**Built-in peristaltic dosing pump**

**Who needs it**
- Makers of bench analysers need a small stepper-driven peristaltic pump that doses reagent and rinse liquid by counted motor steps. Lab staff change its tube.

**Volume and supply**
- 5,000 a year.
- We are an instrument maker with a machine shop and an assembly room. Outside firms supply mouldings, castings, sheet metal, springs, rubber, finishing and motors.

**Performance**
- At least 45 mL/min of water, in either direction.
- Pumps against 1 bar, and holds 1 bar with the power off.
- One full motor step moves 1 µL or less on average.
- A tube lasts 800 running hours.

**Fit in the instrument**
- Sits on a flat top plate with an opening 44 mm wide and 56 mm long. Two M3 tapped holes, 53 mm apart across the width, are centred on the opening.
- Room when closed, without fittings or plug: 85 mm wide, 90 mm front to back, 35 mm above the plate and 55 mm below it.
- Mass: 550 g at most.
- The host has a two-phase stepper driver on 24 V, up to 1.5 A a phase.
- Inlet and outlet: 1/4-28 UNF female ports with flat floors, for flangeless fittings.

**Use and environment**
- The tube is changed from above, by hand and without tools. No action needs more than 40 N.
- The squeeze on the tube can be adjusted by hand.
- Pumped liquids: water, ethanol and dilute bleach. The outside is wiped with ethanol.
- Room temperature: 0 to 40 °C.
- A split tube must not flood the motor.

The designer's answer:

**What the brief asks of the head**

1. **Speed and displacement.** I take a common soft tube, 1.6 mm bore and 1.6 mm wall. On a loop of about 20 mm radius I estimate 0.13 mL a turn, so 45 mL/min needs about 350 rpm. I design for 400 rpm, or 52 mL/min. A 200-step motor then moves 0.13 mL / 200 = 0.65 µL a step.

2. **Force to shut the tube.** I estimate 17 N a roller to hold 1 bar. I aim for 25 N or more, to cover tube tolerance and wear.

**Motor and shaft support**

3. **A NEMA 17 motor, 48 mm long, hangs through the opening.** Its 42.3 mm body passes the 44 mm width. It draws 1.1 A a phase. I estimate up to 0.14 N m of running torque, against about 0.28 N m available at 400 rpm from 24 V.

4. **The rotor sits straight on the motor shaft.** The alternative is a rotor in its own bearings behind a coupling. A coupling about 20 mm long would bring 48 mm below the plate to 68 mm, over the 55 mm limit, or push the head past 35 mm above it. The price is side load on the motor's bearings (decision 8).

**Keeping the tube shut**

5. **Six rollers and a 120° track.** Three rollers stand 120° apart, so on this track one would let go just as the next arrived. Six stand 60° apart, so one always seals and the stopped pump is a shut valve. Rollers of 10 mm on a 29 mm circle leave 4.5 mm between neighbours.

6. **A hinged, sprung track.** A fixed track would be simpler. But the tube's two walls are 3.2 mm and the roller gap is 2.56 mm, a squeeze of only 0.64 mm. An error of 0.1 mm in each wall would change that by a third. So the track is on a pressure block that floats on a spring, and it swings away for tube changes.

7. **The latch has the longer lever.** It pulls 59.5 mm from the block's pivot, and the rotor's centre is 27.5 mm from it. The spring has 1.1 mm wire and 5.8 N/mm. It is pressed from 14.6 to 10.5 mm and gives 24 N. The track gets 24 × 59.5 / 27.5 = 52 N, shared mostly by two rollers.

8. **The motor is ordered for that load.** The track's 52 N and about 17 N of tube stretch make 69 N. With the nut fully in, the spring gives 5.6 × 5.8 = 32.5 N and the total is about 87 N. That is too much for a stock motor of this size, so the order asks for two sealed 625 bearings and 90 N across the shaft, 17 mm from the flange. The 3 N to spare are less than the likely error in the tube's pull and the spring's force. So before release the nut must be stopped at 1 mm, which gives 81 N, or the rating must rise.

**A latch that opens with one pull**

9. **A rod swings into a fork.** It pivots on a post and lies between the prongs of the block's fork. A slide on the rod bears on the fork's flat back under the spring. To come out, the slide's shoe must pass over centre at the fork's corner. I estimate 6 to 9 N at the nut.

10. **The setting survives opening.** A flat on the rod keys the slide and stops it 0.5 mm past its working place. The open latch keeps 3.6 × 5.8 = 21 N on the spring, and the nut stays where it was set. One turn of the M4 nut changes the spring force by 0.7 × 5.8 = 4 N.

**Holding the tube set and shedding spills**

11. **Adapters drop into slots.** Each has a barb at one end and the port at the other. Its shoulder sits in a 1 mm recess of its own outline, and flats on its neck stop it turning. The tube is stretched by about an eighth, which holds both shoulders home. The user draws each adapter out about 1.3 mm, then lifts.

12. **A collar round the shaft.** It stands 2.5 mm above the pump's deck inside a recess of the rotor. Liquid runs off the deck's three open sides before it reaches the shaft.

**Materials and how each piece is made**

- **Base, rotor, rotor cap, pressure block, thumb slide:** injection moulded in PPS with 40% glass, which stands ethanol, bleach and the motor's warmth. 5,000 a year carries the tools. Pockets keep most walls of the base and block at 2 to 3 mm, and the outer faces of these two have 0.75° of draft.
- **Base and block:** each needs one slide in its tool. The bush's seat in the base and the pivot's hole in the block are reamed.
- **Rotor:** two slides form the waist. The six axle seats are drilled and reamed afterwards from the D bore, so that the rollers run true.
- **Rollers:** turned from acetal rod in one chucking, so bore and running face are concentric.
- **Adapters:** moulded in medical PP on an unscrewing core. The tool's jaws part behind the barb's crest and leave the sealing cone without a seam.
- **Pivot, post, eye screw, rod, nut:** turned from 303 stainless bar. The rod's flats are milled and its eye is reamed.
- **Spring seat:** moulded acetal. **Spring:** coiled stainless wire with closed ends. **Label:** die-cut PET film.
- **Bought:** motor, tube, hardened 3 × 20 mm pins as axles, inserts, screws, a 5 × 7 × 5 mm lined bush and an E-clip.

**Order of assembly**

1. Press the bush into the base, and screw the post on from below.
2. Screw the base to the motor with four M3 screws.
3. Set the inserts in the rotor, lay in the greased rollers and press in the axles. Fit the cap, its screw and the label.
4. Push the rotor down until its bore rests on the shaft's end, then nip the set screw.
5. Push the tube onto the adapters and load the set.
6. Fit the block, its pivot and the clip.
7. Fix the rod's eye to the post. Add slide, spring, seat and nut, then test flow and leakage.

**Check against the brief**

| Target | Verdict |
|---|---|
| 45 mL/min, both ways | To be tested; estimate 52 mL/min at 400 rpm |
| 1 bar, running and stopped | To be tested; 25 N or more a roller against an estimated 17 N for 1 bar |
| 1 µL a step | To be tested; estimate 0.65 µL on average, with a pulse at each roller |
| 800 h tube life | To be tested |
| 85 mm wide | Met: 75.5 mm over the thumb slide |
| 90 mm front to back | Met: 81.3 mm from port face to rod end |
| 35 mm above, 55 mm below | Met: 30.9 and 48 mm |
| 550 g | Met: 472 g, of which the motor is 371 g |
| Opening and M3 holes | Met: motor 42.3 mm wide, its socket ends 26.9 mm from the centre (28 mm free); holes 53 mm apart |
| Driver | Met: 1.1 A a phase, of 1.5 A |
| Ports | Met: 1/4-28 UNF, flat floor 8 mm down |
| Tube change without tools | Met: latch, block and adapters are worked by hand from above |
| 40 N by hand | To be tested; the highest estimate at the basic nut setting is 23 N, closing the block or the latch; with the nut fully in it isn't worked out yet |
| Squeeze set by hand | Met: knurled nut |
| Liquids and wiping | To be tested; only PP and the tube's bore are wetted |
| 0 to 40 °C | To be tested with a warm motor |
| Split tube | To be tested; screws alone close the deck's screw holes, and no gasket keeps liquid on the plate from creeping under the base. Any path that leaks needs a seal |

**Trade-offs and open points**

- The motor is a special order, because it carries the head's side load.
- The pivot has 0.03 mm of play in a 5 mm bush, so the block can lean 0.34°. That is 0.07 mm at the tube.
- With the nut screwed in by more than 1 mm, the user has to press the block to work the latch. This point is still open: with the nut fully in, the spring gives up to 32.5 N, and the push to close isn't worked out yet. Either the push is shown to stay within 40 N, or the nut's travel is cut to 1 mm.
- The open rod reaches 45 mm from its post, so the host must leave that side free.
- The bush has a steel back under tin plate, so spilled bleach should be wiped off. Bleach also attacks the acetal rollers and the hardened axles; they need a soak test, and another material if they fail it.

design.py (build123d, millimetres) builds the pieces and their assembly, and ends with product, the parts list, where each made piece names the folder of its shop programs. Its other words: bodies: what moves as one, the first standing still; joins: how the copies of a body hold; joints: a tree, each at 0 in the pose drawn; after: joints that move first; holds_by: the pair that keeps a setting, or hand, or load; loose: taken away before the rest moves; flexible: thin and springy; stops: copies that meet at the end of a range; followers: pushed along until they touch; springs: their two ends; order: each copy with the way it comes from, and how far; show: about six seconds of the product at work; comes_out: pulls right out; tube: a soft hose that may be pinched shut; part_of: the larger machine; yearly: how many are made in a year; spec: the ratings, loads, sizes and flows of such a product; turn: leaves its place by turning; harnesses: wires and cables with their ends, holds and runs, cut to length; fills: oil, gas, sand, potting or vacuum in a vessel, not drawn.

FILE: design.py
"""Open-head peristaltic pump with six rollers on a NEMA 17 stepper motor."""
from math import cos, radians, sin, tan

from build123d import *


DRAFT, CORE_R = 0.75, 0.6
SLOPE = tan(radians(DRAFT))
UP = (Align.CENTER, Align.CENTER, Align.MIN)
DOWN = (Align.CENTER, Align.CENTER, Align.MAX)

# Fasteners
M3, M3_PITCH, M3_CLEAR, M3_BORE = 3, 0.5, 3.4, 6
M4, M4_PITCH, M4_CLEAR, CAP_SINK_D = 4, 0.7, 4.5, 9.2
MOTOR_SINK, PAN_SINK = 2.3, 2.7
INSERT_WALL, LOCK_INSERT_L, CAP_INSERT_L, MELT_ROOM = 0.5, 4, 6, 1

# Motor: NEMA 17 face with four M3 on a 31 square and a 22 pilot
MOTOR_W, MOTOR_L, MOTOR_R, MOTOR_PITCH = 42.3, 48, 5, 31
END_CAP_W, FRONT_CAP, REAR_CAP = 41.8, 8, 9
PILOT_D, PILOT_H, MOTOR_TAP = 22, 2, 4.5
SHAFT_D, SHAFT_L, SHAFT_FLAT, FLAT_L = 5, 18, 2, 15
BEARING_D, BEARING_SINK = 17.5, 3
SOCKET_W, SOCKET_H, SOCKET_OUT, SOCKET_Z = 16, 6.5, 6, 4  # takes a JST PH 6 plug

# Tube, 1.6 bore x 1.6 wall; it is stretched by an eighth, which keeps the adapters in their recesses
TUBE_BORE, TUBE_WALL = 1.6, 1.6
TUBE_D = TUBE_BORE + 2 * TUBE_WALL
TUBE_Y, TUBE_Z, TUBE_SWELL = 21, 64.5, 5.3

# Base
BASE_FRONT, BASE_REAR, BASE_W, BASE_Y, BASE_T = -32.5, 32, 71, 2, 6.5
BASE_LEFT, BASE_RIGHT = BASE_Y + BASE_W / 2, BASE_Y - BASE_W / 2
FRONT_R, REAR_R = 1.5, 4
DECK_Z = MOTOR_L + BASE_T
WALL_H, WALL_T, WALL_FOOT, GUSSET_L, GUSSET_T = 22.5, 3.6, 4.4, 13, 3
SEAT_W, SEAT_DEEP, ENTRY_W, ENTRY_H = 11, 1.2, 8.3, 1.3
RECESS_DEEP, SLOT_PLAY = 1, 0.3  # each adapter's shoulder drops into a recess of its own outline
POCKET_DEEP, RIM, RIB, RIB_FRONT, SPINE, BOSS_D, RING_D = 3.5, 3, 2, -24.5, 4.5, 10.5, 28
FRONT_RIM = 5  # the pockets stop just short of the wall and leave its foot solid
WEB_CORE, WEB_CORE_D = (1.5, 33.5), 2.5  # the web beside the post is cored from below, lest it sink
MOUNT_PITCH, MOUNT_SINK = 53, 3
DAM_D, DAM_BORE, DAM_H = 8.4, 6.2, 2.5  # a collar round the shaft reaches up into the rotor and keeps spills from the motor
MOTOR_HOLES = [(x * MOTOR_PITCH / 2, y * MOTOR_PITCH / 2) for x in (-1, 1) for y in (-1, 1)]
MOUNT_HOLES = [(0, y * MOUNT_PITCH / 2) for y in (-1, 1)]

# Rotor: the shaft's flat drives its D bore; the set screw is only nipped, and keeps it from lifting
ROLLERS, ROLLER_D, ROLLER_CIRCLE, ROLLER_L, ROLLER_BORE = 6, 10, 14.5, 13.2, 3.1
THRUST_D, THRUST_H, GREASE_D, GREASE_W = 5, 0.3, 3.9, 2
AXLE_D, AXLE_L, AXLE_LEAD, NOTCH_W, NOTCH_DEEP = 3, 20, 0.5, 2, 1.2
AXLE_SEAT, AXLE_FLOOR, AXLE_ROOM = 2.98, 0.7, 0.3  # the axles are pressed into reamed seats
ROTOR_GAP, ROTOR_H, DISC_D, DISC_T = 0.5, 19.5, 33, 3
ROTOR_Z = DECK_Z + ROTOR_GAP
ROLLER_Z = ROTOR_Z + (ROTOR_H - ROLLER_L) / 2
HUB_D, BORE_PLAY, LOCK_Z, LOCK_PAD, LOCK_R = 13, 0.06, 7.5, 7.5, 8
BORE_DEEP = MOTOR_L + SHAFT_L - ROTOR_Z  # the bore's floor rests on the shaft's end and sets the rotor's height
CAP_D, CAP_T, CAP_BEVEL, LABEL_D, LABEL_T = 34, 4.4, 2, 28, 0.2
CAP_Z = ROTOR_Z + ROTOR_H
LABEL_Z = CAP_Z + CAP_T - LABEL_T

# Track: 120 degrees with a ramp at each end. It floats on the latch spring, which gives each roller 25 N or more
# and closes the tube to 0.8 or 0.9 of two walls
TRACK_R = ROLLER_CIRCLE + ROLLER_D / 2 + 0.8 * 2 * TUBE_WALL
TRACK_HALF = 60
LOOP_R = TRACK_R - TUBE_D / 2
RAMP_R = (TUBE_Y - LOOP_R * sin(radians(TRACK_HALF))) / (1 - sin(radians(TRACK_HALF)))
RAMP_X = (LOOP_R - RAMP_R) * cos(radians(TRACK_HALF))

# Pressure block and its pivot
BLOCK_H, BLOCK_BACK, BLOCK_FLAT, BLOCK_R, BLOCK_WALL = 19.5, 28.5, 14.5, 5, 2
BLOCK_Z = CAP_Z - BLOCK_H  # it stands on the end of the pivot's bush, clear of the deck
BLOCK_FLANK = 35  # degrees that the flanks slant
HEEL_FRONT, HEEL_BACK, HEEL_END, HEEL_R, EDGE_R = 4, 15.5, -32, 1.5, 0.5
FORK_FRONT, FORK_BACK, FORK_END, FORK_GAP = 5, 13, 36.5, 5
FORK_ROOT = 29.7  # stops the rod as it swings in
ROD_Z = TUBE_Z - BLOCK_Z
LIP_R, LIP_T, NOSE_R, LIP_NOSE_R = 19.3, 2, 4, 2
PANEL_X, PANEL_W, PANEL_L, PANEL_DEEP = 23.5, 6.5, 19.5, 0.3
BLOCK_RIB, PRONG_CORE_H = 1.5, 2.8
PIVOT = (8, -27.5)
PIVOT_AF, PIVOT_HEAD = 6, 2.5
PIVOT_HOLE, PIVOT_D, PIVOT_L, PIVOT_FLOAT, PIVOT_BOSS = 5, 4.97, 26.4, 0.25, 13
BUSH_D, BUSH_L = 7, 5  # wrapped bush 5 x 7 x 5
CLIP_D, CLIP_T, CLIP_GROOVE, GROOVE_W, CLIP_ROOM = 7.3, 0.6, 3.2, 0.65, 8  # DIN 6799 size 3.2
PIVOT_Z, BUSH_Z = CAP_Z - PIVOT_L, BLOCK_Z - BUSH_L
CLIP_Z = BUSH_Z - PIVOT_FLOAT - CLIP_T

# Latch; lengths along the rod count from the post's axis. The slide's shoe bears on the flat back of the fork, and the
# spring holds it there: to swing out, it has to pass over centre at the fork's corner, or the block is pressed in by 1 mm
POST = (-5.5, 32)
POST_D, POST_SINK = 6, 2  # its foot stands in a socket of the deck
EYE_D, EYE_T, EYE_HOLE, EYE_FLAT, EYE_SHOULDER = 7, 4, 4, 4.2, 6.8
POST_L = TUBE_Z - EYE_T / 2 - DECK_Z + POST_SINK
ROD_END, ROD_THREAD = 45, 15.5
ROD_FLAT, BLOCK_FLOAT = 1.2, 0.5  # a flat keys the slide; its end stops the slide this far past its working place
FLAT_START = FORK_BACK - BLOCK_FLOAT - POST[0]
HEAD_D, HEAD_L, KEY_AF, KEY_DEEP = 6.5, 3.5, 2.5, 2
KEY_DRILL, CHIP_ROOM = 2.45, 0.4
JOURNAL_D, JOURNAL_L, STUD_L, RELIEF_D, RELIEF_L = 3.95, 4.1, 5, 2.3, 1.3
THUMB_T, THUMB_L, THUMB_BACK, THUMB_LOW, THUMB_HIGH, TEETH, TOOTH_H = 4.5, 8, 0.5, 5, 10, 7, 0.4
SHOE_D, SHOE_T, SHOE_TOE, LEAD_L, LEAD_H = 9, 2, 5.5, 4, 1.5  # the shoe's toe is a ramp that rides up the fork's corner
GUIDE_D, GUIDE_BORE, THUMB_TRAVEL = 6, 4.2, 1.5
SPRING_D, SPRING_WIRE, SPRING_L = 9, 1.1, 10.5
SPRING_FREE, SPRING_COILS = 14.6, 4.5
SPRING_X = FORK_BACK + SHOE_T
SEAT_D, SEAT_T, SEAT_GUIDE = 8.5, 1.5, 1.5
GUIDE_L = SHOE_T + SPRING_L - SEAT_GUIDE - THUMB_TRAVEL
NUT_D, NUT_L, NUT_RIBS, KNURL_DEEP, KNURL_TWIST = 8, 7.5, 24, 0.18, 45
NUT_X = SPRING_X + SPRING_L + SEAT_T

PORT_D, PORT_PITCH, PORT_DEEP, PORT_HOLE = 6.35, 0.907, 8, 1.2
ADAPTER_D, ADAPTER_AF, ADAPTER_L, SHANK_D, SHANK_AF, SHANK_L = 9.6, 8.2, 11.5, 8, 6, 3
BARB_D, BARB_L, TIP_D, BARB_BORE, STEM_D, STEM_L, STEM_R = 2.7, 5, 1.6, 1, 2.2, 2.8, 0.5
SHOULDER_X = BASE_FRONT + SEAT_DEEP + RECESS_DEEP
MOUTH_X = SHOULDER_X - ADAPTER_L
TUBE_X = SHOULDER_X + SHANK_L


def downward(z):
    """A sketch plane at height z that faces down; its y is the product's -y."""
    return Plane((0, 0, z), x_dir=(1, 0, 0), z_dir=(0, 0, -1))


def corners(sketch, *points):
    return [sketch.vertices().sort_by_distance((x, y, 0))[0] for x, y in points]


def rounded(pockets):
    """The outlines of moulded pockets with their corners rounded, less those too small for the steel."""
    return [Face(f.outer_wire().offset_2d(-CORE_R).offset_2d(CORE_R)) for f in pockets if f.area > 10]


def ring(outer, bore, length, align=UP):
    with BuildPart() as piece:
        Cylinder(outer / 2, length, align=align)
        Hole(bore / 2)
    return piece.part


def flatted(d, af):
    """A circle with a flat on either side, toward +x and -x."""
    with BuildSketch() as outline:
        Circle(d / 2)
        Rectangle(af, d, mode=Mode.INTERSECT)
    return outline.sketch


def d_section(d, flat):
    """A circle with one flat, so far from its centre toward +y."""
    with BuildSketch() as outline:
        Circle(d / 2)
        with Locations((0, flat)):
            Rectangle(d, d, align=(Align.CENTER, Align.MIN), mode=Mode.SUBTRACT)
    return outline.sketch


def tube_loop(out=0):
    """The tube's centre line round the rotor from ramp to ramp, or the line so far outside it."""
    r, leg = LOOP_R + out, TUBE_Y + out
    x, y = r * cos(radians(TRACK_HALF)), r * sin(radians(TRACK_HALF))
    with BuildLine() as loop:
        RadiusArc((RAMP_X, leg), (x, y), RAMP_R + out)
        ThreePointArc((x, y), (r, 0), (x, -y))
        RadiusArc((x, -y), (RAMP_X, -leg), RAMP_R + out)
    return loop.line


def make_base():
    with BuildPart() as base:
        with BuildSketch() as plan:
            with Locations((BASE_FRONT, BASE_Y)):
                Rectangle(BASE_REAR - BASE_FRONT, BASE_W, align=(Align.MIN, Align.CENTER))
            fillet(plan.vertices().group_by(Axis.X)[-1], REAR_R)
        extrude(amount=WALL_H, taper=DRAFT)
        fillet(base.edges().group_by(Axis.Z)[0].sort_by(Axis.X)[0], FRONT_R)
        # Deck, with a leaning wall between two gussets
        crest = BASE_FRONT + WALL_T
        for foot, width in ((GUSSET_L, BASE_W), (WALL_FOOT, BASE_W - 2 * GUSSET_T)):
            with BuildSketch(Plane.XY.offset(BASE_T)):
                with Locations((BASE_FRONT + foot, BASE_Y)):
                    Rectangle(BASE_W, width, align=(Align.MIN, Align.CENTER))
            with BuildSketch(Plane.XY.offset(WALL_H)):
                with Locations((crest, BASE_Y)):
                    Rectangle(BASE_W + foot, width + 1, align=(Align.MIN, Align.CENTER))
            loft(ruled=True, mode=Mode.SUBTRACT)
        # For each adapter a seat, the recess in its floor, and a slot with a bevelled entry for the neck
        ports, rise = [(y, TUBE_Z - MOTOR_L) for y in (-TUBE_Y, TUBE_Y)], MOTOR_L + WALL_H - TUBE_Z
        with BuildSketch(Plane.YZ.offset(BASE_FRONT)):
            with Locations(*ports):
                Circle(SEAT_W / 2)
                Rectangle(SEAT_W, rise, align=(Align.CENTER, Align.MIN))
        extrude(amount=SEAT_DEEP, mode=Mode.SUBTRACT)
        with BuildSketch(Plane.YZ.offset(BASE_FRONT)):
            with Locations(*ports):
                add(flatted(ADAPTER_D + SLOT_PLAY, ADAPTER_AF + SLOT_PLAY))
        extrude(amount=SEAT_DEEP + RECESS_DEEP, mode=Mode.SUBTRACT)
        with BuildSketch(Plane.YZ.offset(BASE_FRONT)):
            with Locations(*ports):
                half = (SHANK_AF + SLOT_PLAY) / 2
                add(flatted(SHANK_D + SLOT_PLAY, 2 * half))
                side = [(half, 0), (half, rise - ENTRY_H), (ENTRY_W / 2, rise)]
                Polygon(*side, *[(-y, z) for y, z in side[::-1]], align=None)
        extrude(amount=GUSSET_L, mode=Mode.SUBTRACT)
        # Ribbed underside
        with BuildSketch(mode=Mode.PRIVATE) as pockets:
            with Locations((BASE_FRONT + FRONT_RIM, BASE_Y)):
                field = Rectangle(BASE_REAR - BASE_FRONT - FRONT_RIM - RIM, BASE_W - 2 * RIM, align=(Align.MIN, Align.CENTER))
            for corner in field.vertices():
                SlotArc(Edge.make_line((0, 0), (max(corner.X, RIB_FRONT), corner.Y)), RIB, mode=Mode.SUBTRACT)
            Rectangle(BASE_W, SPINE, mode=Mode.SUBTRACT)
            Circle(RING_D / 2, mode=Mode.SUBTRACT)
            with Locations(*MOTOR_HOLES, *MOUNT_HOLES, POST):
                Circle(BOSS_D / 2, mode=Mode.SUBTRACT)
            with Locations(PIVOT):
                Circle(PIVOT_BOSS / 2, mode=Mode.SUBTRACT)
            Polygon((0, MOUNT_PITCH / 2), (BOSS_D / 2, MOUNT_PITCH / 2), (BOSS_D / 2, BASE_LEFT), (0, BASE_LEFT), align=None, mode=Mode.SUBTRACT)
            Polygon((-BOSS_D / 2, BASE_RIGHT), (PIVOT[0], BASE_RIGHT), PIVOT, (-BOSS_D / 2, -MOUNT_PITCH / 2), align=None, mode=Mode.SUBTRACT)
        extrude(rounded(pockets.faces()), amount=POCKET_DEEP, taper=DRAFT, mode=Mode.SUBTRACT)
        Cone(PILOT_D / 2 + 0.1, PILOT_D / 2 + 0.1 - POCKET_DEEP * SLOPE, POCKET_DEEP, align=UP, mode=Mode.SUBTRACT)
        with Locations(Plane.XY.offset(BASE_T)):
            Cylinder(DAM_D / 2, DAM_H, align=UP)
            Hole(DAM_BORE / 2)
            with Locations(*MOTOR_HOLES):
                CounterBoreHole(M3_CLEAR / 2, M3_BORE / 2, MOTOR_SINK, BASE_T)
            with Locations(*MOUNT_HOLES):
                CounterBoreHole(M3_CLEAR / 2, M3_BORE / 2, MOUNT_SINK, BASE_T)
            with Locations(POST):
                CounterBoreHole(M3_CLEAR / 2, POST_D / 2 + 0.1, POST_SINK, BASE_T)
            with Locations(PIVOT):
                Hole(BUSH_D / 2, BASE_T)
        with Locations(POST):
            Cylinder(M3_BORE / 2, PAN_SINK, align=UP, mode=Mode.SUBTRACT)
        with Locations(WEB_CORE):
            Cylinder(WEB_CORE_D / 2, POCKET_DEEP, align=UP, mode=Mode.SUBTRACT)
        with BuildSketch():  # the way in for the pivot's clip
            SlotArc(Edge.make_line(PIVOT, (PIVOT[0] + CLIP_D, PIVOT[1])), CLIP_ROOM)
        extrude(amount=BUSH_Z - MOTOR_L, mode=Mode.SUBTRACT)
    return base.part


def block_plan(inside, nose):
    """The block's outline from above, less the given face on the rotor's side."""
    def flank(x):
        return BLOCK_FLAT + (BLOCK_BACK - x) * tan(radians(BLOCK_FLANK))

    back = [(HEEL_BACK, -flank(HEEL_BACK)), (BLOCK_BACK, -BLOCK_FLAT), (BLOCK_BACK, BLOCK_FLAT), (FORK_BACK, flank(FORK_BACK))]
    with BuildSketch() as plan:
        Polygon((HEEL_FRONT, 0), (HEEL_FRONT, HEEL_END), (HEEL_BACK, HEEL_END), *back, (FORK_BACK, FORK_END), (FORK_FRONT, FORK_END), (FORK_FRONT, 0), align=None)
        add(inside, mode=Mode.SUBTRACT)
        fillet(corners(plan, *back), BLOCK_R)
        fillet(corners(plan, (HEEL_FRONT, -LIP_R), (FORK_FRONT, LIP_R)), nose)
        fillet(corners(plan, (HEEL_FRONT, HEEL_END)), HEEL_R)
        fillet(corners(plan, (HEEL_BACK, HEEL_END), (FORK_BACK, FORK_END), (FORK_FRONT, FORK_END)), EDGE_R)
    return plan.face()


def fork_gap():
    """The room for the latch rod between the prongs of the block's fork."""
    with BuildPart() as gap:
        with BuildSketch(Plane((FORK_BACK + 1, FORK_END, ROD_Z), x_dir=(0, 1, 0), z_dir=(-1, 0, 0))):
            Rectangle(2 * (FORK_END - FORK_ROOT), FORK_GAP)
        extrude(amount=FORK_BACK - FORK_FRONT + 2, taper=DRAFT)
    return gap.part


def prong_cores():
    """Both prongs are cored from behind."""
    with BuildPart() as cores:
        with BuildSketch(Plane((FORK_BACK, POST[1], ROD_Z), x_dir=(0, 1, 0), z_dir=(-1, 0, 0))):
            with GridLocations(0, BLOCK_H - 2 * BLOCK_WALL - PRONG_CORE_H, 1, 2):
                RectangleRounded(FORK_END - FORK_ROOT - BLOCK_WALL, PRONG_CORE_H, 0.5)
        extrude(amount=FORK_BACK - FORK_FRONT - BLOCK_WALL, taper=DRAFT)
    return cores.part


def make_pressure_block():
    with BuildSketch() as track:
        with BuildLine():
            edge = add(tube_loop(TUBE_D / 2 - (BLOCK_H - ROD_Z) * SLOPE))
            Line(*[v.center() for v in edge.vertices().group_by(Axis.X)[0]])
        make_face()
    body, lip = block_plan(track.sketch, NOSE_R), block_plan(Circle(LIP_R), LIP_NOSE_R)
    with BuildSketch() as cores:  # cored from below
        add(body)
        offset(amount=-BLOCK_WALL)
        with Locations((0, FORK_ROOT - BLOCK_WALL)):
            Rectangle(2 * BLOCK_BACK, FORK_ROOT - 2 * BLOCK_WALL - PIVOT[1] - 1, align=(Align.CENTER, Align.MAX), mode=Mode.INTERSECT)
        with Locations(PIVOT):
            Circle(PIVOT_HOLE / 2 + BLOCK_WALL, mode=Mode.SUBTRACT)
        with PolarLocations(TRACK_R, 3, -45, 90, endpoint=True):
            Rectangle(TRACK_R, BLOCK_RIB, mode=Mode.SUBTRACT)
    with BuildPart() as block:
        for face, depth in ((body, BLOCK_H), (lip, LIP_T)):
            extrude(-(Pos(0, 0, BLOCK_H) * face), amount=depth, taper=DRAFT)
        extrude(rounded(cores.faces()), amount=BLOCK_H - BLOCK_WALL - PANEL_DEEP, taper=DRAFT, mode=Mode.SUBTRACT)
        with BuildSketch(Plane.XY.offset(BLOCK_H)):
            with Locations((PANEL_X, 0)):
                Rectangle(PANEL_W, PANEL_L)
        extrude(amount=-PANEL_DEEP, mode=Mode.SUBTRACT)
        with BuildSketch(Plane.XY.offset(BLOCK_H)):
            with Locations(PIVOT):
                RegularPolygon(PIVOT_AF / 2 + 0.1, 6, major_radius=False, rotation=30)
        extrude(amount=-PIVOT_HEAD, mode=Mode.SUBTRACT)
        with Locations((*PIVOT, BLOCK_H)):
            Hole(PIVOT_HOLE / 2, BLOCK_H)
        add(fork_gap(), mode=Mode.SUBTRACT)
        add(prong_cores(), mode=Mode.SUBTRACT)
    return block.part


def rotor_waist(reach):
    """The room between the discs, which opens by the draft toward +y and -y."""
    low, high, rise = DISC_T, ROTOR_H - DISC_T, reach * SLOPE
    with BuildPart() as waist:
        with BuildSketch(Plane.YZ):
            Polygon((0, low), (reach, low - rise), (reach, high + rise), (0, high), (-reach, high + rise), (-reach, low - rise), align=None)
        extrude(amount=reach, both=True)
    return waist.part


def hub_bores():
    """From below the room for the deck's collar and the shaft's D bore; from above the seat of the cap's insert."""
    with BuildPart() as bores:
        extrude(d_section(SHAFT_D + BORE_PLAY, SHAFT_FLAT + BORE_PLAY / 2), amount=BORE_DEEP)
        Cylinder(DAM_D / 2 + ROTOR_GAP, DAM_H, align=UP)
        Cylinder(M3_CLEAR / 2, ROTOR_H, align=UP)
        with Locations((0, 0, ROTOR_H)):
            Cylinder(M4 / 2 + INSERT_WALL, CAP_INSERT_L + MELT_ROOM, align=DOWN)
    return bores.part


def make_rotor(machined=True):
    with BuildPart() as rotor:
        Cylinder(DISC_D / 2, ROTOR_H, align=UP)
        add(rotor_waist(DISC_D), mode=Mode.SUBTRACT)
        Cylinder(HUB_D / 2, ROTOR_H, align=UP)
        with Locations(Plane((0, LOCK_R, LOCK_Z), z_dir=(0, 1, 0))):
            Cylinder(LOCK_PAD / 2, LOCK_R, align=DOWN)
            CounterBoreHole(M3_CLEAR / 2, M3 / 2 + INSERT_WALL, LOCK_INSERT_L + MELT_ROOM, LOCK_R)
        add(hub_bores(), mode=Mode.SUBTRACT)
        with BuildSketch():
            with PolarLocations(DISC_D / 2, ROLLERS):
                Rectangle(2 * NOTCH_DEEP, NOTCH_W)
        extrude(amount=ROTOR_H, mode=Mode.SUBTRACT)
        if machined:
            with Locations((0, 0, ROTOR_H)), PolarLocations(ROLLER_CIRCLE, ROLLERS):
                Hole(AXLE_SEAT / 2, ROTOR_H - AXLE_FLOOR)
    return rotor.part


def make_roller():
    with BuildPart() as roller:
        with Locations((0, 0, THRUST_H)):
            Cylinder(ROLLER_D / 2, ROLLER_L - 2 * THRUST_H, align=UP)
        chamfer(roller.edges().filter_by(GeomType.CIRCLE), 0.3)
        Cylinder(THRUST_D / 2, ROLLER_L, align=UP)
        Hole(ROLLER_BORE / 2)
        with Locations((0, 0, ROLLER_L / 2)):  # grease pocket
            Cylinder(GREASE_D / 2, GREASE_W, mode=Mode.SUBTRACT)
    return roller.part


def make_rotor_cap():
    with BuildPart() as cap:
        Cylinder(CAP_D / 2, CAP_T, align=UP)
        chamfer(cap.edges().sort_by(Axis.Z)[-1], CAP_BEVEL)
        with Locations((0, 0, CAP_T)):
            Hole(LABEL_D / 2 + 0.25, LABEL_T)
        with Locations((0, 0, CAP_T - LABEL_T)):
            CounterSinkHole(M4_CLEAR / 2, CAP_SINK_D / 2, counter_sink_angle=90)
        with BuildSketch():  # cored from below
            Circle(ROLLER_CIRCLE - AXLE_D)
            Circle(HUB_D / 2 - 1, mode=Mode.SUBTRACT)
        extrude(amount=CAP_T / 2, mode=Mode.SUBTRACT)
        with PolarLocations(ROLLER_CIRCLE, ROLLERS):  # seats for the axles' ends
            Cylinder(AXLE_D / 2 + 0.15, AXLE_FLOOR + AXLE_L + AXLE_ROOM - ROTOR_H, align=UP, mode=Mode.SUBTRACT)
    return cap.part


def make_label():
    with BuildPart() as label:
        Cylinder(LABEL_D / 2, LABEL_T, align=UP)
    return label.part


def make_pivot():
    with BuildPart() as pivot:
        Cylinder(PIVOT_D / 2, PIVOT_L - PIVOT_HEAD, align=UP)
        chamfer(pivot.edges().sort_by(Axis.Z)[0], 0.2)
        with BuildSketch(Plane.XY.offset(PIVOT_L)):
            RegularPolygon(PIVOT_AF / 2, 6, major_radius=False)
        extrude(amount=-PIVOT_HEAD)
        with Locations((0, 0, CLIP_Z - PIVOT_Z)):
            add(ring(PIVOT_AF, CLIP_GROOVE, GROOVE_W), mode=Mode.SUBTRACT)
    return pivot.part


def make_latch_post():
    with BuildPart() as post:
        Cylinder(POST_D / 2, POST_L, align=UP)
        chamfer(post.edges().filter_by(GeomType.CIRCLE), 0.2)
        Hole(M3 / 2)
    return post.part


def make_eye_screw():
    """The shoulder that bears on the post lies at z = 0."""
    top = JOURNAL_L + HEAD_L
    with BuildPart() as screw:
        with Locations((0, 0, -STUD_L)):
            Cylinder(M3 / 2, STUD_L - RELIEF_L, align=UP)
        chamfer(screw.edges().sort_by(Axis.Z)[0], 0.35)
        Cylinder(RELIEF_D / 2, RELIEF_L, align=DOWN)
        Cylinder(JOURNAL_D / 2, JOURNAL_L, align=UP)
        with Locations((0, 0, JOURNAL_L)):
            Cylinder(HEAD_D / 2, HEAD_L, align=UP)
        chamfer(screw.edges().sort_by(Axis.Z)[-1], 0.2)
        with BuildSketch(Plane.XY.offset(top)):
            RegularPolygon(KEY_AF / 2, 6, major_radius=False)
        extrude(amount=-KEY_DEEP, mode=Mode.SUBTRACT)
        with Locations((0, 0, top)):
            Hole(KEY_DRILL / 2, KEY_DEEP + CHIP_ROOM)
    return screw.part


def make_swing_rod():
    """Along x, with the eye at the origin."""
    with BuildPart() as rod:
        with BuildSketch(Plane.YZ.offset(-EYE_D / 2)):
            Circle(EYE_D / 2)
        extrude(amount=EYE_D / 2 + EYE_SHOULDER)
        with BuildSketch(Plane.YZ):
            Circle(M4 / 2)
        extrude(amount=ROD_END)
        ends = rod.edges().filter_by(GeomType.CIRCLE).sort_by(Axis.X)
        chamfer([ends[0], ends[-1]], 0.5)
        with Locations(*[(EYE_FLAT, 0, z * EYE_T) for z in (-1, 1)]):
            Box(2 * EYE_D, 2 * EYE_D, EYE_T, align=(Align.MAX, Align.CENTER, Align.CENTER), mode=Mode.SUBTRACT)
        with Locations((FLAT_START, 0, ROD_FLAT)):
            Box(ROD_END, M4, M4, align=(Align.MIN, Align.CENTER, Align.MIN), mode=Mode.SUBTRACT)
        Hole(EYE_HOLE / 2)
    return rod.part


def slide_bore():
    """Round under the wedge; through shoe and guide it has the rod's flat."""
    with BuildPart() as bore:
        with BuildSketch(Plane.YZ):
            add(d_section(GUIDE_BORE, ROD_FLAT + (GUIDE_BORE - M4) / 2))
        extrude(amount=GUIDE_L, taper=-0.55)
        with Locations(Plane.YZ):
            Cone(GUIDE_BORE / 2 + THUMB_L * SLOPE, GUIDE_BORE / 2, THUMB_L, align=DOWN)
    return bore.part


def make_thumb_slide():
    """Along x; the shoe's face that bears on the fork lies at x = 0."""
    foot, tip = Vector(THUMB_BACK - THUMB_L, THUMB_LOW), Vector(THUMB_BACK, THUMB_HIGH)
    out = (tip - foot).normalized().rotate(Axis.Z, 90) * TOOTH_H
    teeth = [foot + (tip - foot) * k / (2 * TEETH) + out * (k % 2) for k in range(2 * TEETH + 1)]
    with BuildPart() as slide:
        with BuildSketch(Plane((THUMB_BACK, 1, 0), x_dir=(0, 1, 0), z_dir=(-1, 0, 0))):
            Rectangle(THUMB_HIGH, THUMB_T, align=(Align.MIN, Align.CENTER))
        extrude(amount=THUMB_L, taper=DRAFT)
        with BuildSketch():
            Polygon((foot.X, 0), (tip.X, 0), *teeth[::-1], align=None)
        extrude(amount=THUMB_T, both=True, mode=Mode.INTERSECT)
        with BuildSketch():
            Polygon((0, 0), (0, LEAD_L - SHOE_TOE), (LEAD_H, -SHOE_TOE), (SHOE_T, -SHOE_TOE), (SHOE_T, 0), align=None)
        extrude(amount=SHOE_D / 2, both=True)
        with BuildSketch(Plane.YZ):
            Circle(SHOE_D / 2)
            split(bisect_by=Plane.YZ)
        extrude(amount=SHOE_T)
        with Locations(Plane.YZ.offset(SHOE_T)):
            Cone(GUIDE_D / 2, GUIDE_D / 2 - (GUIDE_L - SHOE_T) * SLOPE, GUIDE_L - SHOE_T, align=UP)
        add(slide_bore(), mode=Mode.SUBTRACT)
    return slide.part


def make_spring_seat():
    with BuildPart() as seat:
        Cylinder(SEAT_D / 2, SEAT_T, align=UP)
        Cylinder(GUIDE_D / 2, SEAT_T + SEAT_GUIDE, align=UP)
        Hole(GUIDE_BORE / 2)
    return seat.part


def make_latch_spring():
    return ring(SPRING_D, SPRING_D - 2 * SPRING_WIRE, SPRING_L)


def make_knurled_nut():
    with BuildSketch() as ribs:
        Circle(NUT_D / 2 + 0.05)
        with PolarLocations(NUT_D / 2 + KNURL_DEEP, NUT_RIBS):
            RegularPolygon(2 * KNURL_DEEP, 4, mode=Mode.SUBTRACT)
    with BuildPart() as nut:
        Cylinder(NUT_D / 2, NUT_L, align=UP)
        chamfer(nut.edges().filter_by(GeomType.CIRCLE), 0.4)
        for hand in (1, -1):  # diamond knurl
            add(Solid.extrude_linear_with_rotation(ribs.face(), (0, 0, 0), (0, 0, NUT_L), hand * KNURL_TWIST), mode=Mode.INTERSECT)
        Hole(M4 / 2)
    return nut.part


def make_adapter():
    """Along z: the shoulder lies at z = 0, the port below it and the barb above."""
    with BuildPart() as adapter:
        with BuildSketch(downward(0)):
            add(flatted(ADAPTER_D, ADAPTER_AF))
        extrude(amount=ADAPTER_L, taper=DRAFT)
        extrude(flatted(SHANK_D, SHANK_AF), amount=SHANK_L)
        with BuildSketch(Plane.XZ.shift_origin((0, 0, SHANK_L))) as barb:
            Polygon((0, -1), (STEM_D, -1), (STEM_D, 0), (STEM_D / 2, 0), (STEM_D / 2, STEM_L), (BARB_D / 2, STEM_L), (TIP_D / 2, BARB_L), (0, BARB_L), align=None)
            fillet(corners(barb, (STEM_D / 2, 0)), STEM_R)
        revolve()
        with Locations(downward(-ADAPTER_L)):
            CounterBoreHole(PORT_HOLE / 2, PORT_D / 2, PORT_DEEP, ADAPTER_L + SHANK_L - 1)  # 1/4-28 UNF port
            CounterSinkHole(BARB_BORE / 2, PORT_D / 2 + 0.25, counter_sink_angle=90)
    return adapter.part


def make_pump_tube():
    with BuildPart() as tube:
        with BuildLine() as path:
            add(tube_loop())
            for y in (-TUBE_Y, TUBE_Y):
                Line((TUBE_X, y), (RAMP_X, y))
        with BuildSketch(Plane((TUBE_X, TUBE_Y, 0), z_dir=(1, 0, 0))):
            Circle(TUBE_D / 2)
            Circle(TUBE_BORE / 2, mode=Mode.SUBTRACT)
        sweep(path=path.wire())
        for y in (-TUBE_Y, TUBE_Y):  # the ends swell over the barbs
            with BuildSketch(Plane((TUBE_X + STEM_L + 0.5, y, 0))):
                with BuildLine():
                    swell = ThreePointArc((-3, TUBE_D / 2 - 0.1), (0, TUBE_SWELL / 2), (3, TUBE_D / 2 - 0.1))
                    Line(swell @ 1, swell @ 0)
                make_face()
            revolve(axis=Axis((0, y, 0), (1, 0, 0)))
    return tube.part


def make_motor_caps():
    with BuildPart() as caps:
        for z, thick in ((0, REAR_CAP), (MOTOR_L - FRONT_CAP, FRONT_CAP)):
            with BuildSketch(Plane.XY.offset(z)):
                RectangleRounded(END_CAP_W, END_CAP_W, MOTOR_R)
            extrude(amount=thick)
        chamfer(caps.edges().group_by(Axis.Z)[0], 0.4)
        with Locations((0, 0, MOTOR_L)):
            Cylinder(PILOT_D / 2, PILOT_H, align=UP)
            with Locations(*MOTOR_HOLES):
                Hole(M3 / 2, MOTOR_TAP)
        with Locations(downward(0)):
            CounterBoreHole(SHAFT_D / 2 + 0.05, BEARING_D / 2, BEARING_SINK)
            with Locations(*MOTOR_HOLES):  # the tie screws' heads
                Hole(3.1, 1.5)
                Cylinder(2.9, 1.5, align=DOWN)
                for turn in (45, 135):
                    Box(3.2, 0.7, 2, rotation=(0, 0, turn), mode=Mode.SUBTRACT)
        with Locations((0, 0, BEARING_SINK)):
            add(make_motor_seal(), mode=Mode.SUBTRACT)
    return caps.part


def make_motor_seal():
    return ring(9, 6, 0.5)


def make_motor_stator():
    with BuildPart() as stator:
        with BuildSketch(Plane.XY.offset(REAR_CAP)):
            RectangleRounded(MOTOR_W, MOTOR_W, MOTOR_R)
            Circle(SHAFT_D / 2 + 0.5, mode=Mode.SUBTRACT)
            with PolarLocations(MOTOR_W / 2, 4):
                Circle(0.3, mode=Mode.SUBTRACT)
        extrude(amount=MOTOR_L - FRONT_CAP - REAR_CAP)
    return stator.part


def make_motor_shaft():
    with BuildPart() as shaft:
        with Locations((0, 0, BEARING_SINK - 1)):
            Cylinder(SHAFT_D / 2, MOTOR_L + SHAFT_L - BEARING_SINK + 1, align=UP)
        chamfer(shaft.edges().filter_by(GeomType.CIRCLE), 0.3)
        with Locations((0, SHAFT_FLAT, MOTOR_L + SHAFT_L)):
            Box(SHAFT_D, SHAFT_D, FLAT_L, align=(Align.CENTER, Align.MIN, Align.MAX), mode=Mode.SUBTRACT)
    return shaft.part


def make_motor_socket():
    with BuildPart() as socket:
        with BuildSketch(Plane.YZ):
            Rectangle(SOCKET_W, SOCKET_H)
        extrude(amount=SOCKET_OUT)
        with BuildSketch(Plane.YZ.offset(SOCKET_OUT)):
            Rectangle(14, 4.7)
        extrude(amount=-4.6, mode=Mode.SUBTRACT)
    return socket.part


def screw_body(d, length, head):
    """A shank under a head that is given as a half section."""
    with BuildPart() as screw:
        with BuildSketch(Plane.XZ):
            Polygon((0, -length), (d / 2 - 0.35, -length), (d / 2, 0.35 - length), *head, (0, head[-1][1]), align=None)
        revolve()
    return screw.part


def with_hex_socket(screw, af, deep):
    with BuildPart() as keyed:
        add(screw)
        with BuildSketch(Plane.XY.offset(screw.bounding_box().max.Z)):
            RegularPolygon(af / 2, 6, major_radius=False)
        extrude(amount=-deep, mode=Mode.SUBTRACT)
    return keyed.part


def make_motor_screw():
    return with_hex_socket(screw_body(M3, 8, [(M3 / 2, 0), (2.85, 0), (2.85, 0.3), (2.2, 1.1), (1.2, 1.65)]), 2, 1.1)


def make_post_screw():
    with BuildPart() as screw:
        add(screw_body(M3, 6, [(M3 / 2, 0), (2.8, 0), (2.8, 1.1), (2.4, 1.9), (1.6, 2.4)]))
        with Locations((0, 0, 2.4)):
            for turn in (0, 90):
                Box(3, 0.7, 3, rotation=(0, 0, turn), mode=Mode.SUBTRACT)
    return screw.part


def make_cap_screw():
    return with_hex_socket(screw_body(M4, 10, [(M4 / 2, -2.48), (4.48, 0)]), 2.5, 1.5)


def make_set_screw():
    return with_hex_socket(screw_body(M3, LOCK_R - SHAFT_FLAT, [(M3 / 2, 0)]), 1.5, 2)


def make_lock_insert():
    return ring(M3 + 2 * INSERT_WALL, M3, LOCK_INSERT_L, DOWN)


def make_cap_insert():
    return ring(M4 + 2 * INSERT_WALL, M4, CAP_INSERT_L, DOWN)


def make_pivot_bush():
    return ring(BUSH_D, PIVOT_HOLE, BUSH_L)


def make_pivot_clip():
    with BuildPart() as clip:
        add(ring(CLIP_D, CLIP_GROOVE, CLIP_T))
        Box(CLIP_D, 0.85 * CLIP_GROOVE, CLIP_T, align=(Align.MIN, Align.CENTER, Align.MIN), mode=Mode.SUBTRACT)
    return clip.part


def make_axle():
    with BuildPart() as axle:
        with Locations((0, 0, AXLE_LEAD)):
            Cylinder(AXLE_D / 2, AXLE_L - AXLE_LEAD, align=UP)
        fillet(axle.edges().sort_by(Axis.Z)[-1], 0.24)
        Cone(AXLE_D / 2 - AXLE_LEAD * tan(radians(15)), AXLE_D / 2, AXLE_LEAD, align=UP)
    return axle.part


ROLLER_AT = [(ROLLER_CIRCLE * cos(radians(a)), ROLLER_CIRCLE * sin(radians(a))) for a in range(0, 360, 360 // ROLLERS)]
EYE = (*POST, TUBE_Z)


def on_rod(x):
    return (x, POST[1], TUBE_Z)

if __name__ == "__main__":
    roller, axle, adapter, motor_screw = make_roller(), make_axle(), make_adapter(), make_motor_screw()
    lock = Location((0, LOCK_R, ROTOR_Z + LOCK_Z), (-90, 0, 0))
    assembly = Compound(children=[
        Location((0, 0, 0)) * make_motor_caps(),  # Motor caps-1
        Location((0, 0, 0)) * make_motor_stator(),  # Motor stator-1
        Location((0, 0, 0)) * make_motor_shaft(),  # Motor shaft-1
        Location((0, 0, BEARING_SINK)) * make_motor_seal(),  # Motor seal-1
        Location((END_CAP_W / 2, 0, SOCKET_Z)) * make_motor_socket(),  # Motor socket-1
        Location((0, 0, MOTOR_L)) * make_base(),  # Base-1
        *[Location((*at, DECK_Z - MOTOR_SINK)) * motor_screw for at in MOTOR_HOLES],  # Motor screw
        Location((0, 0, ROTOR_Z)) * make_rotor(),  # Rotor-1
        lock * make_lock_insert(),  # Lock insert-1
        Location((0, 0, CAP_Z)) * make_cap_insert(),  # Cap insert-1
        lock * make_set_screw(),  # Set screw-1
        *[Location((*at, ROLLER_Z)) * roller for at in ROLLER_AT],  # Roller
        *[Location((*at, ROTOR_Z + AXLE_FLOOR)) * axle for at in ROLLER_AT],  # Axle
        Location((0, 0, CAP_Z)) * make_rotor_cap(),  # Rotor cap-1
        Location((0, 0, LABEL_Z - 0.12)) * make_cap_screw(),  # Cap screw-1
        Location((0, 0, LABEL_Z)) * make_label(),  # Label-1
        Location((0, 0, BLOCK_Z)) * make_pressure_block(),  # Pressure block-1
        Location((*PIVOT, PIVOT_Z), (0, 0, 30)) * make_pivot(),  # Pivot-1
        Location((*PIVOT, BUSH_Z)) * make_pivot_bush(),  # Pivot bush-1
        Location((*PIVOT, CLIP_Z), (0, 0, 180)) * make_pivot_clip(),  # Pivot clip-1
        Location((*POST, DECK_Z - POST_SINK)) * make_latch_post(),  # Latch post-1
        Location((*POST, MOTOR_L + PAN_SINK), (180, 0, 0)) * make_post_screw(),  # Post screw-1
        Location((*POST, TUBE_Z - EYE_T / 2)) * make_eye_screw(),  # Eye screw-1
        Location(EYE) * make_swing_rod(),  # Swing rod-1
        Location(on_rod(FORK_BACK)) * make_thumb_slide(),  # Thumb slide-1
        Location(on_rod(SPRING_X), (0, 90, 0)) * make_latch_spring(),  # Latch spring-1
        Location(on_rod(NUT_X), (0, -90, 0)) * make_spring_seat(),  # Spring seat-1
        Location(on_rod(NUT_X), (0, 90, 0)) * make_knurled_nut(),  # Knurled nut-1
        Location((0, 0, TUBE_Z)) * make_pump_tube(),  # Pump tube-1
        *[Location((SHOULDER_X, y, TUBE_Z), (0, 90, 90)) * adapter for y in (-TUBE_Y, TUBE_Y)],  # Adapter
    ])


def thread(male, d, pitch, start, end):
    return {"male": male, "d": d, "pitch": pitch, "from": start, "to": end}


# The motor's own bearings carry the head: 50 N from the track (70 with the nut home) and 17 N from the tube's stretch
MOTOR = "NEMA 17 stepper motor, 42 x 48, D shaft 5 x 18 +-0.2, 4.6 V 1.1 A, 0.4 N m, two sealed 625 ball bearings, rated for 90 N across the shaft 17 from the flange, with JST PH 6 socket"
PPS = {"material": "PPS-GF40", "finish": "#45454b plastic"}
STAINLESS = {"material": "stainless steel 303", "finish": "stainless steel"}
BLACK_A2 = {"material": "stainless steel 304", "finish": "blackened steel"}
Z, X = [0, 0, 1], [1, 0, 0]
EACH = range(1, ROLLERS + 1)
LATCHED = ["Thumb slide-1", "Pressure block-1"]
BLOCK_SHUT, BLOCK_SWING = -5, 212.5  # unlatched and with no tube against the rod's head, and open against its gusset
LATCH_HOME, LATCH_SWING = -1, 135.3  # against the fork's root, and against its gusset
DRAW, LIFT = RECESS_DEEP + 0.3, 13  # until the adapters are clear of their recesses, and of the wall
PORT_AT = [MOUTH_X + 4, -TUBE_Y, TUBE_Z]
THUMB_AT = [FORK_BACK - 2, POST[1] + 8, TUBE_Z]
NUT_IN, NUT_OFF = (360 * mm / M4_PITCH for mm in (-THUMB_TRAVEL, POST[0] + ROD_END - NUT_X))
LOCKED = [("Eye screw-1", "Latch post-1"), ("Post screw-1", "Latch post-1"), ("Set screw-1", "Lock insert-1"),
          ("Cap screw-1", "Cap insert-1"), *[(f"Motor screw-{k}", "Motor caps-1") for k in range(1, 5)]]
SOCKET_X = END_CAP_W / 2 + SOCKET_OUT
LEADS = (("A+", 1, "orange"), ("A-", 4, "blue"), ("B+", 3, "red"), ("B-", 6, "yellow"))

product = {
    "name": "Stepper peristaltic pump",
    "yearly": 5000,
    "part_of": "laboratory analyser",
    "pieces": {
        "Motor caps": {"bought": MOTOR, "material": "die-cast aluminium", "finish": "aluminium", "grams": 60, "threads": [thread(False, M3, M3_PITCH, [*at, MOTOR_L], [*at, MOTOR_L - MOTOR_TAP]) for at in MOTOR_HOLES]},
        "Motor stator": {"bought": MOTOR, "material": "laminated steel", "finish": "black paint", "grams": 300},
        "Motor shaft": {"bought": MOTOR, "material": "stainless steel 303", "finish": "ground steel", "grams": 10},
        "Motor seal": {"bought": MOTOR, "material": "rubber NBR", "finish": "black rubber", "grams": 0.1},
        "Motor socket": {"bought": MOTOR, "material": "PA6", "finish": "#dfe6d2 plastic", "grams": 1},
        "Base": {"folder": "base", **PPS},
        "Pressure block": {"folder": "pressure_block", **PPS},
        "Rotor": {"folder": "rotor", **PPS, "finish": "black plastic"},
        "Roller": {"folder": "roller", "material": "acetal (POM)", "finish": "black plastic"},
        "Rotor cap": {"folder": "rotor_cap", **PPS},
        "Label": {"folder": "label", "material": "PET", "finish": "#0a55d8 plastic"},
        "Pivot": {"folder": "pivot", **STAINLESS},
        "Latch post": {"folder": "latch_post", **STAINLESS, "threads": [thread(False, M3, M3_PITCH, [0, 0, 0], [0, 0, POST_L])]},
        "Eye screw": {"folder": "eye_screw", **STAINLESS, "threads": [thread(True, M3, M3_PITCH, [0, 0, -STUD_L], [0, 0, -RELIEF_L])]},
        "Swing rod": {"folder": "swing_rod", **STAINLESS, "threads": [thread(True, M4, M4_PITCH, [ROD_END, 0, 0], [ROD_END - ROD_THREAD, 0, 0])]},
        "Knurled nut": {"folder": "knurled_nut", **STAINLESS, "threads": [thread(False, M4, M4_PITCH, [0, 0, 0], [0, 0, NUT_L])]},
        "Thumb slide": {"folder": "thumb_slide", **PPS, "finish": "black plastic"},
        "Spring seat": {"folder": "spring_seat", "material": "acetal (POM)", "finish": "black plastic"},
        "Latch spring": {"folder": "latch_spring", "material": "stainless steel 304", "finish": "stainless steel"},
        "Adapter": {"folder": "adapter", "material": "PP medical", "finish": "clear", "threads": [thread(False, PORT_D, PORT_PITCH, [0, 0, -ADAPTER_L], [0, 0, PORT_DEEP - ADAPTER_L])]},
        "Pump tube": {"bought": "peristaltic pump tubing 1.6 x 4.8, thermoplastic rubber 64A, 105 long", "material": "TPE", "finish": "#e8d5a3 rubber", "grams": 1.6, "tube": TUBE_D, "flexible": True},
        "Axle": {"bought": "hardened dowel pin 3 m6 x 20, stainless C1, ISO 8734", "material": "stainless steel 420, hardened", "finish": "ground steel", "grams": 1.1},
        "Lock insert": {"bought": "INSERT M3x4"},
        "Cap insert": {"bought": "INSERT M4x6"},
        "Set screw": {"bought": "ISO4026 M3x6", "finish": "stainless steel"},
        "Cap screw": {"bought": "ISO10642 M4x10", "finish": "stainless steel"},
        "Motor screw": {"bought": "ISO7380 M3x8", **BLACK_A2},
        "Post screw": {"bought": "ISO7045 M3x6", **BLACK_A2},
        "Pivot bush": {"bought": "wrapped composite bush 5 x 7 x 5", "material": "mild steel strip with sintered bronze and PTFE lining", "finish": "tin-plated steel", "grams": 0.7},
        "Pivot clip": {"bought": "DIN6799 3.2", "finish": "stainless steel"},
    },
    "bodies": {
        "frame": ["Base-1"],
        "rotor": ["Motor shaft-1", "Rotor-1", "Lock insert-1", "Cap insert-1", "Set screw-1", "Rotor cap-1", "Cap screw-1", "Label-1", *[f"Axle-{k}" for k in EACH]],
        **{f"roller {k}": [f"Roller-{k}"] for k in EACH},
        "block": ["Pressure block-1", "Pivot-1", "Pivot clip-1"],
        "rod": ["Swing rod-1", "Latch spring-1"],
        "slide": ["Thumb slide-1"],
        "nut": ["Knurled nut-1", "Spring seat-1"],  # the spring only presses the seat against the nut; it need not turn with it
        "tube set": ["Pump tube-1", "Adapter-1", "Adapter-2"],
    },
    "joins": [
        *[[insert, "Rotor-1", "press"] for insert in ("Lock insert-1", "Cap insert-1")],  # knurled, and set with heat
        *[[f"Axle-{k}", "Rotor-1", "press"] for k in EACH],
        ["Pivot bush-1", "Base-1", "press"],
        *[["Pump tube-1", f"Adapter-{k}", "press"] for k in (1, 2)],  # stretched over the barbs
        *[[screw, thread_in, "glue"] for screw, thread_in in LOCKED],  # medium thread locker, which a key still undoes
        ["Label-1", "Rotor cap-1", "glue"],
    ],
    "joints": [
        {"name": "rotor", "type": "hinge", "on": "frame", "moves": "rotor", "at": [0, 0, MOTOR_L], "axis": Z},
        *[{"name": f"roller {k}", "type": "hinge", "on": "rotor", "moves": f"roller {k}", "at": [*at, TUBE_Z], "axis": Z} for k, at in zip(EACH, ROLLER_AT)],
        {"name": "latch", "type": "hinge", "on": "frame", "moves": "rod", "at": EYE, "axis": Z, "range": [LATCH_HOME, LATCH_SWING], "holds_by": LATCHED},
        {"name": "thumb", "type": "slide", "on": "rod", "moves": "slide", "at": on_rod(FORK_BACK), "axis": X, "range": [-BLOCK_FLOAT, THUMB_TRAVEL]},
        {"name": "nut", "type": "screw", "on": "rod", "moves": "nut", "at": on_rod(NUT_X), "axis": X, "pitch": M4_PITCH, "range": [NUT_IN, NUT_OFF], "comes_out": True, "holds_by": ["Knurled nut-1", "Swing rod-1"]},
        {"name": "block", "type": "hinge", "on": "frame", "moves": "block", "at": [*PIVOT, DECK_Z], "axis": [0, 0, -1], "range": [BLOCK_SHUT, BLOCK_SWING], "after": {"latch": 60}, "holds_by": LATCHED},
        # A hand draws one adapter after the other from its recess, which stretches the tube, swings it up out of its slot and unloops the tube
        {"name": "tube", "type": "turn-slide", "on": "frame", "moves": "tube set", "at": [LOOP_R, 0, TUBE_Z], "axis": [-1, 0, 0], "about": [0, 1, 0],
         "range": {"slide": [0, DRAW], "turn": [0, LIFT]}, "loose": True, "after": {"latch": 60, "block": 70, "tube.slide": DRAW}},
    ],
    "followers": [{"joint": "thumb", "between": LATCHED, "toward": -1}],
    "stops": [
        {"joint": "thumb", "at": -BLOCK_FLOAT, "between": ["Thumb slide-1", "Swing rod-1"]},
        {"joint": "thumb", "at": THUMB_TRAVEL, "between": ["Thumb slide-1", "Spring seat-1"]},
        {"joint": "nut", "at": NUT_IN, "between": ["Spring seat-1", "Thumb slide-1"]},
        {"joint": "latch", "at": LATCH_HOME, "between": ["Swing rod-1", "Pressure block-1"]},
        {"joint": "latch", "at": LATCH_SWING, "between": ["Thumb slide-1", "Base-1"]},
        {"joint": "block", "at": BLOCK_SHUT, "between": ["Pressure block-1", "Swing rod-1"]},
        {"joint": "block", "at": BLOCK_SWING, "between": ["Pressure block-1", "Base-1"]},
    ],
    "fills": [{"in": f"Roller-{k}", "of": "silicone grease", "litres": 0.00001} for k in EACH],
    "harnesses": [{  # the motor's lead to the host's driver
        "name": "Motor lead",
        "ends": {"motor": {"on": "Motor socket-1", "by": "JST PH 6", "at": [SOCKET_X, 0, SOCKET_Z], "out": X, "row": [0, 1, 0]},
                 "driver": {"by": "open", "at": [38, 52, SOCKET_Z], "out": [0, -1, 0]}},
        "runs": [["motor", 56, [35, 8, SOCKET_Z], "driver"]],  # the lead runs on in the host, which clamps it
        "wires": [[net, f"motor.{pin}", f"driver.{pin}", f"AWG26 {colour}", 1.1] for net, pin, colour in LEADS]}],
    "springs": [{"copy": "Latch spring-1", "from": ["slide", on_rod(SPRING_X)], "to": ["nut", on_rod(SPRING_X + SPRING_L)]}],
    "order": [
        {"put": ["Motor caps-1", "Motor stator-1", "Motor shaft-1", "Motor seal-1", "Motor socket-1"]},
        {"group": "plate", "steps": [
            {"put": ["Base-1"]},
            {"put": ["Pivot bush-1"], "from": Z, "travel": 10},
            {"put": ["Latch post-1"], "from": Z, "travel": 20},
            {"put": ["Post screw-1"], "from": [0, 0, -1], "travel": 10}]},
        {"put": ["@plate"], "from": Z, "travel": 30},
        {"put": [f"Motor screw-{k}" for k in range(1, 5)], "from": Z, "travel": 30},
        {"group": "rotor", "steps": [
            {"put": ["Rotor-1"]},
            {"put": ["Lock insert-1"], "from": [0, 1, 0], "travel": 20},
            {"put": ["Cap insert-1"], "from": Z, "travel": 10},
            *[{"put": [f"Roller-{k}"], "from": [x / ROLLER_CIRCLE, y / ROLLER_CIRCLE, 0], "travel": 15} for k, (x, y) in zip(EACH, ROLLER_AT)],
            {"put": [f"Axle-{k}" for k in EACH], "from": Z, "travel": 25},
            {"put": ["Rotor cap-1"], "from": Z, "travel": 10},
            {"put": ["Cap screw-1"], "from": Z, "travel": 12},
            {"put": ["Label-1"], "from": Z, "travel": 5}]},
        {"put": ["@rotor"], "from": Z, "travel": 25},
        {"put": ["Set screw-1"], "from": [0, 1, 0], "travel": 20},
        {"group": "tube set", "steps": [
            {"put": ["Pump tube-1"]},
            {"put": ["Adapter-1", "Adapter-2"], "from": [-1, 0, 0], "travel": 12}]},
        {"put": ["@tube set"], "path": [[-DRAW, 0, 0], [0, 0, 25]]},
        {"put": ["Pressure block-1"], "from": X, "travel": 30},
        {"put": ["Pivot-1"], "from": Z, "travel": 30},
        {"put": ["Pivot clip-1"], "path": [[CLIP_D, 0, 0], [0, 0, -10]]},
        {"put": ["Swing rod-1"], "from": [0, 1, 0], "travel": 15},
        {"put": ["Eye screw-1"], "from": Z, "travel": 15},
        *[{"put": [copy], "from": X, "travel": 40} for copy in ("Thumb slide-1", "Latch spring-1", "Spring seat-1", "Knurled nut-1")],
    ],
    "show": [{"move": {"rotor": 720, **{f"roller {k}": -720 * (2 * ROLLER_CIRCLE / ROLLER_D + 1) for k in EACH}}, "seconds": 3, "steady": True}, {"move": {"latch": 70}, "seconds": 1.5}, {"move": {"block": 70}, "seconds": 1.5}],
    "spec": {
        "size": [None, None, 78.9], "grams": 472, "rpm": 400, "volts": 24, "watts": 19, "bar": 1, "range_c": [0, 40],
        "mates": [["Adapter-1", "1/4-28 port"]],
        "wetted": ["Pump tube-1", "Adapter-1", "Adapter-2"], "meets": ["water", "ethanol", "bleach"],
        "flows": [{"of": "water", "bar": 1, "in": [MOUTH_X + 1, -TUBE_Y, TUBE_Z], "out": [MOUTH_X + 1, TUBE_Y, TUBE_Z], "bore": BARB_BORE}],
        "loads": [{"joint": "rotor", "newton_metres": 0.2}, {"on": "Pressure block-1", "newtons": 50, "way": X, "at": [TRACK_R, 0, TUBE_Z]}],
        "acts": [
            {"act": "swing the latch out", "joint": "latch", "from": 0, "to": 60, "grip": "Knurled nut-1", "at": on_rod(NUT_X + NUT_L / 2), "hold": "Base-1", "by": ["Latch spring-1", LATCHED, ["Swing rod-1", "Eye screw-1"]], "curve": [[0, 0], [1, 7], [12, 4], [20, -3], [30, 0.1], [60, 0.1]], "source": "worked"},
            {"act": "open the block", "joint": "block", "from": 0, "to": 70, "grip": "Pressure block-1", "at": [(FORK_FRONT + FORK_BACK) / 2, POST[1], CAP_Z - 3], "hold": "Base-1", "by": [["Pivot-1", "Pivot bush-1"], "tube recovery"], "curve": [[0, -14], [2, -4], [5, 0.1], [70, 0.1]], "source": "worked"},
            {"act": "draw the adapter from its recess", "joint": "tube.slide", "from": 0, "to": DRAW, "grip": "Adapter-1", "at": PORT_AT, "hold": "Base-1", "by": ["tube tension"], "curve": [[0, 0], [0.1, 9], [DRAW, 10]], "source": "worked"},
            {"act": "lift the tube set out", "joint": "tube.turn", "from": 0, "to": LIFT, "grip": "Adapter-1", "at": PORT_AT, "hold": "Base-1", "by": [["Adapter-1", "Base-1"], "tube tension"], "curve": [[0, 0], [0.5, 3], [11, 3], [LIFT, 0.1]], "source": "worked"},
            {"act": "load the tube set", "joint": "tube.turn", "from": LIFT, "to": 0, "grip": "Adapter-1", "at": PORT_AT, "hold": "Base-1", "by": [["Adapter-1", "Base-1"], "tube tension"], "curve": [[LIFT, 0.1], [11, 3], [0, 3]], "source": "worked"},
            {"act": "close the block", "joint": "block", "from": 70, "to": 0, "grip": "Pressure block-1", "at": [FORK_BACK, POST[1], CAP_Z - 3], "hold": "Base-1", "by": [["Pivot-1", "Pivot bush-1"], "tube squeeze"], "curve": [[70, 0.1], [5, 0.1], [2, 6], [0, 23]], "source": "worked"},
            {"act": "spring clamp", "joint": "latch", "from": 60, "to": 0, "grip": "Thumb slide-1", "at": THUMB_AT, "hold": "Pressure block-1", "by": ["Latch spring-1", LATCHED, ["Swing rod-1", "Eye screw-1"]], "curve": [[60, 0.1], [25, 0.1], [22, 22], [19, 23], [17, 10], [0, 2]], "source": "worked"},
            {"act": "set the pinch", "joint": "nut", "from": 0, "to": -360, "grip": "Knurled nut-1", "at": on_rod(NUT_X + NUT_L / 2), "hold": "Base-1", "by": ["Latch spring-1", ["Knurled nut-1", "Swing rod-1"]], "curve": [[0, 0], [-10, 16], [-360, 19]], "source": "worked"},
            {"act": "turn the rotor on by one roller", "joint": "rotor", "from": 0, "to": 60, "grip": "Rotor cap-1", "at": [0, -CAP_D / 2, CAP_Z + CAP_T - CAP_BEVEL], "hold": "Base-1", "by": ["tube squeeze", "motor detent"], "curve": [[0, 0], [5, 110], [30, 80], [60, 110]], "source": "worked"},
            # One hand holds the adapter, and the other grips the user's own fitting
            {"act": "fitting nut", "mate": "1/4-28 fitting", "from": 0, "to": 2160, "grip": "Adapter-1", "at": [MOUTH_X, -TUBE_Y, TUBE_Z], "hold": "Adapter-1", "by": ["ferrule"], "curve": [[0, 5], [1980, 10], [2160, 150]], "source": "maker's tightening torque; the run-in is worked"},
        ],
    },
}
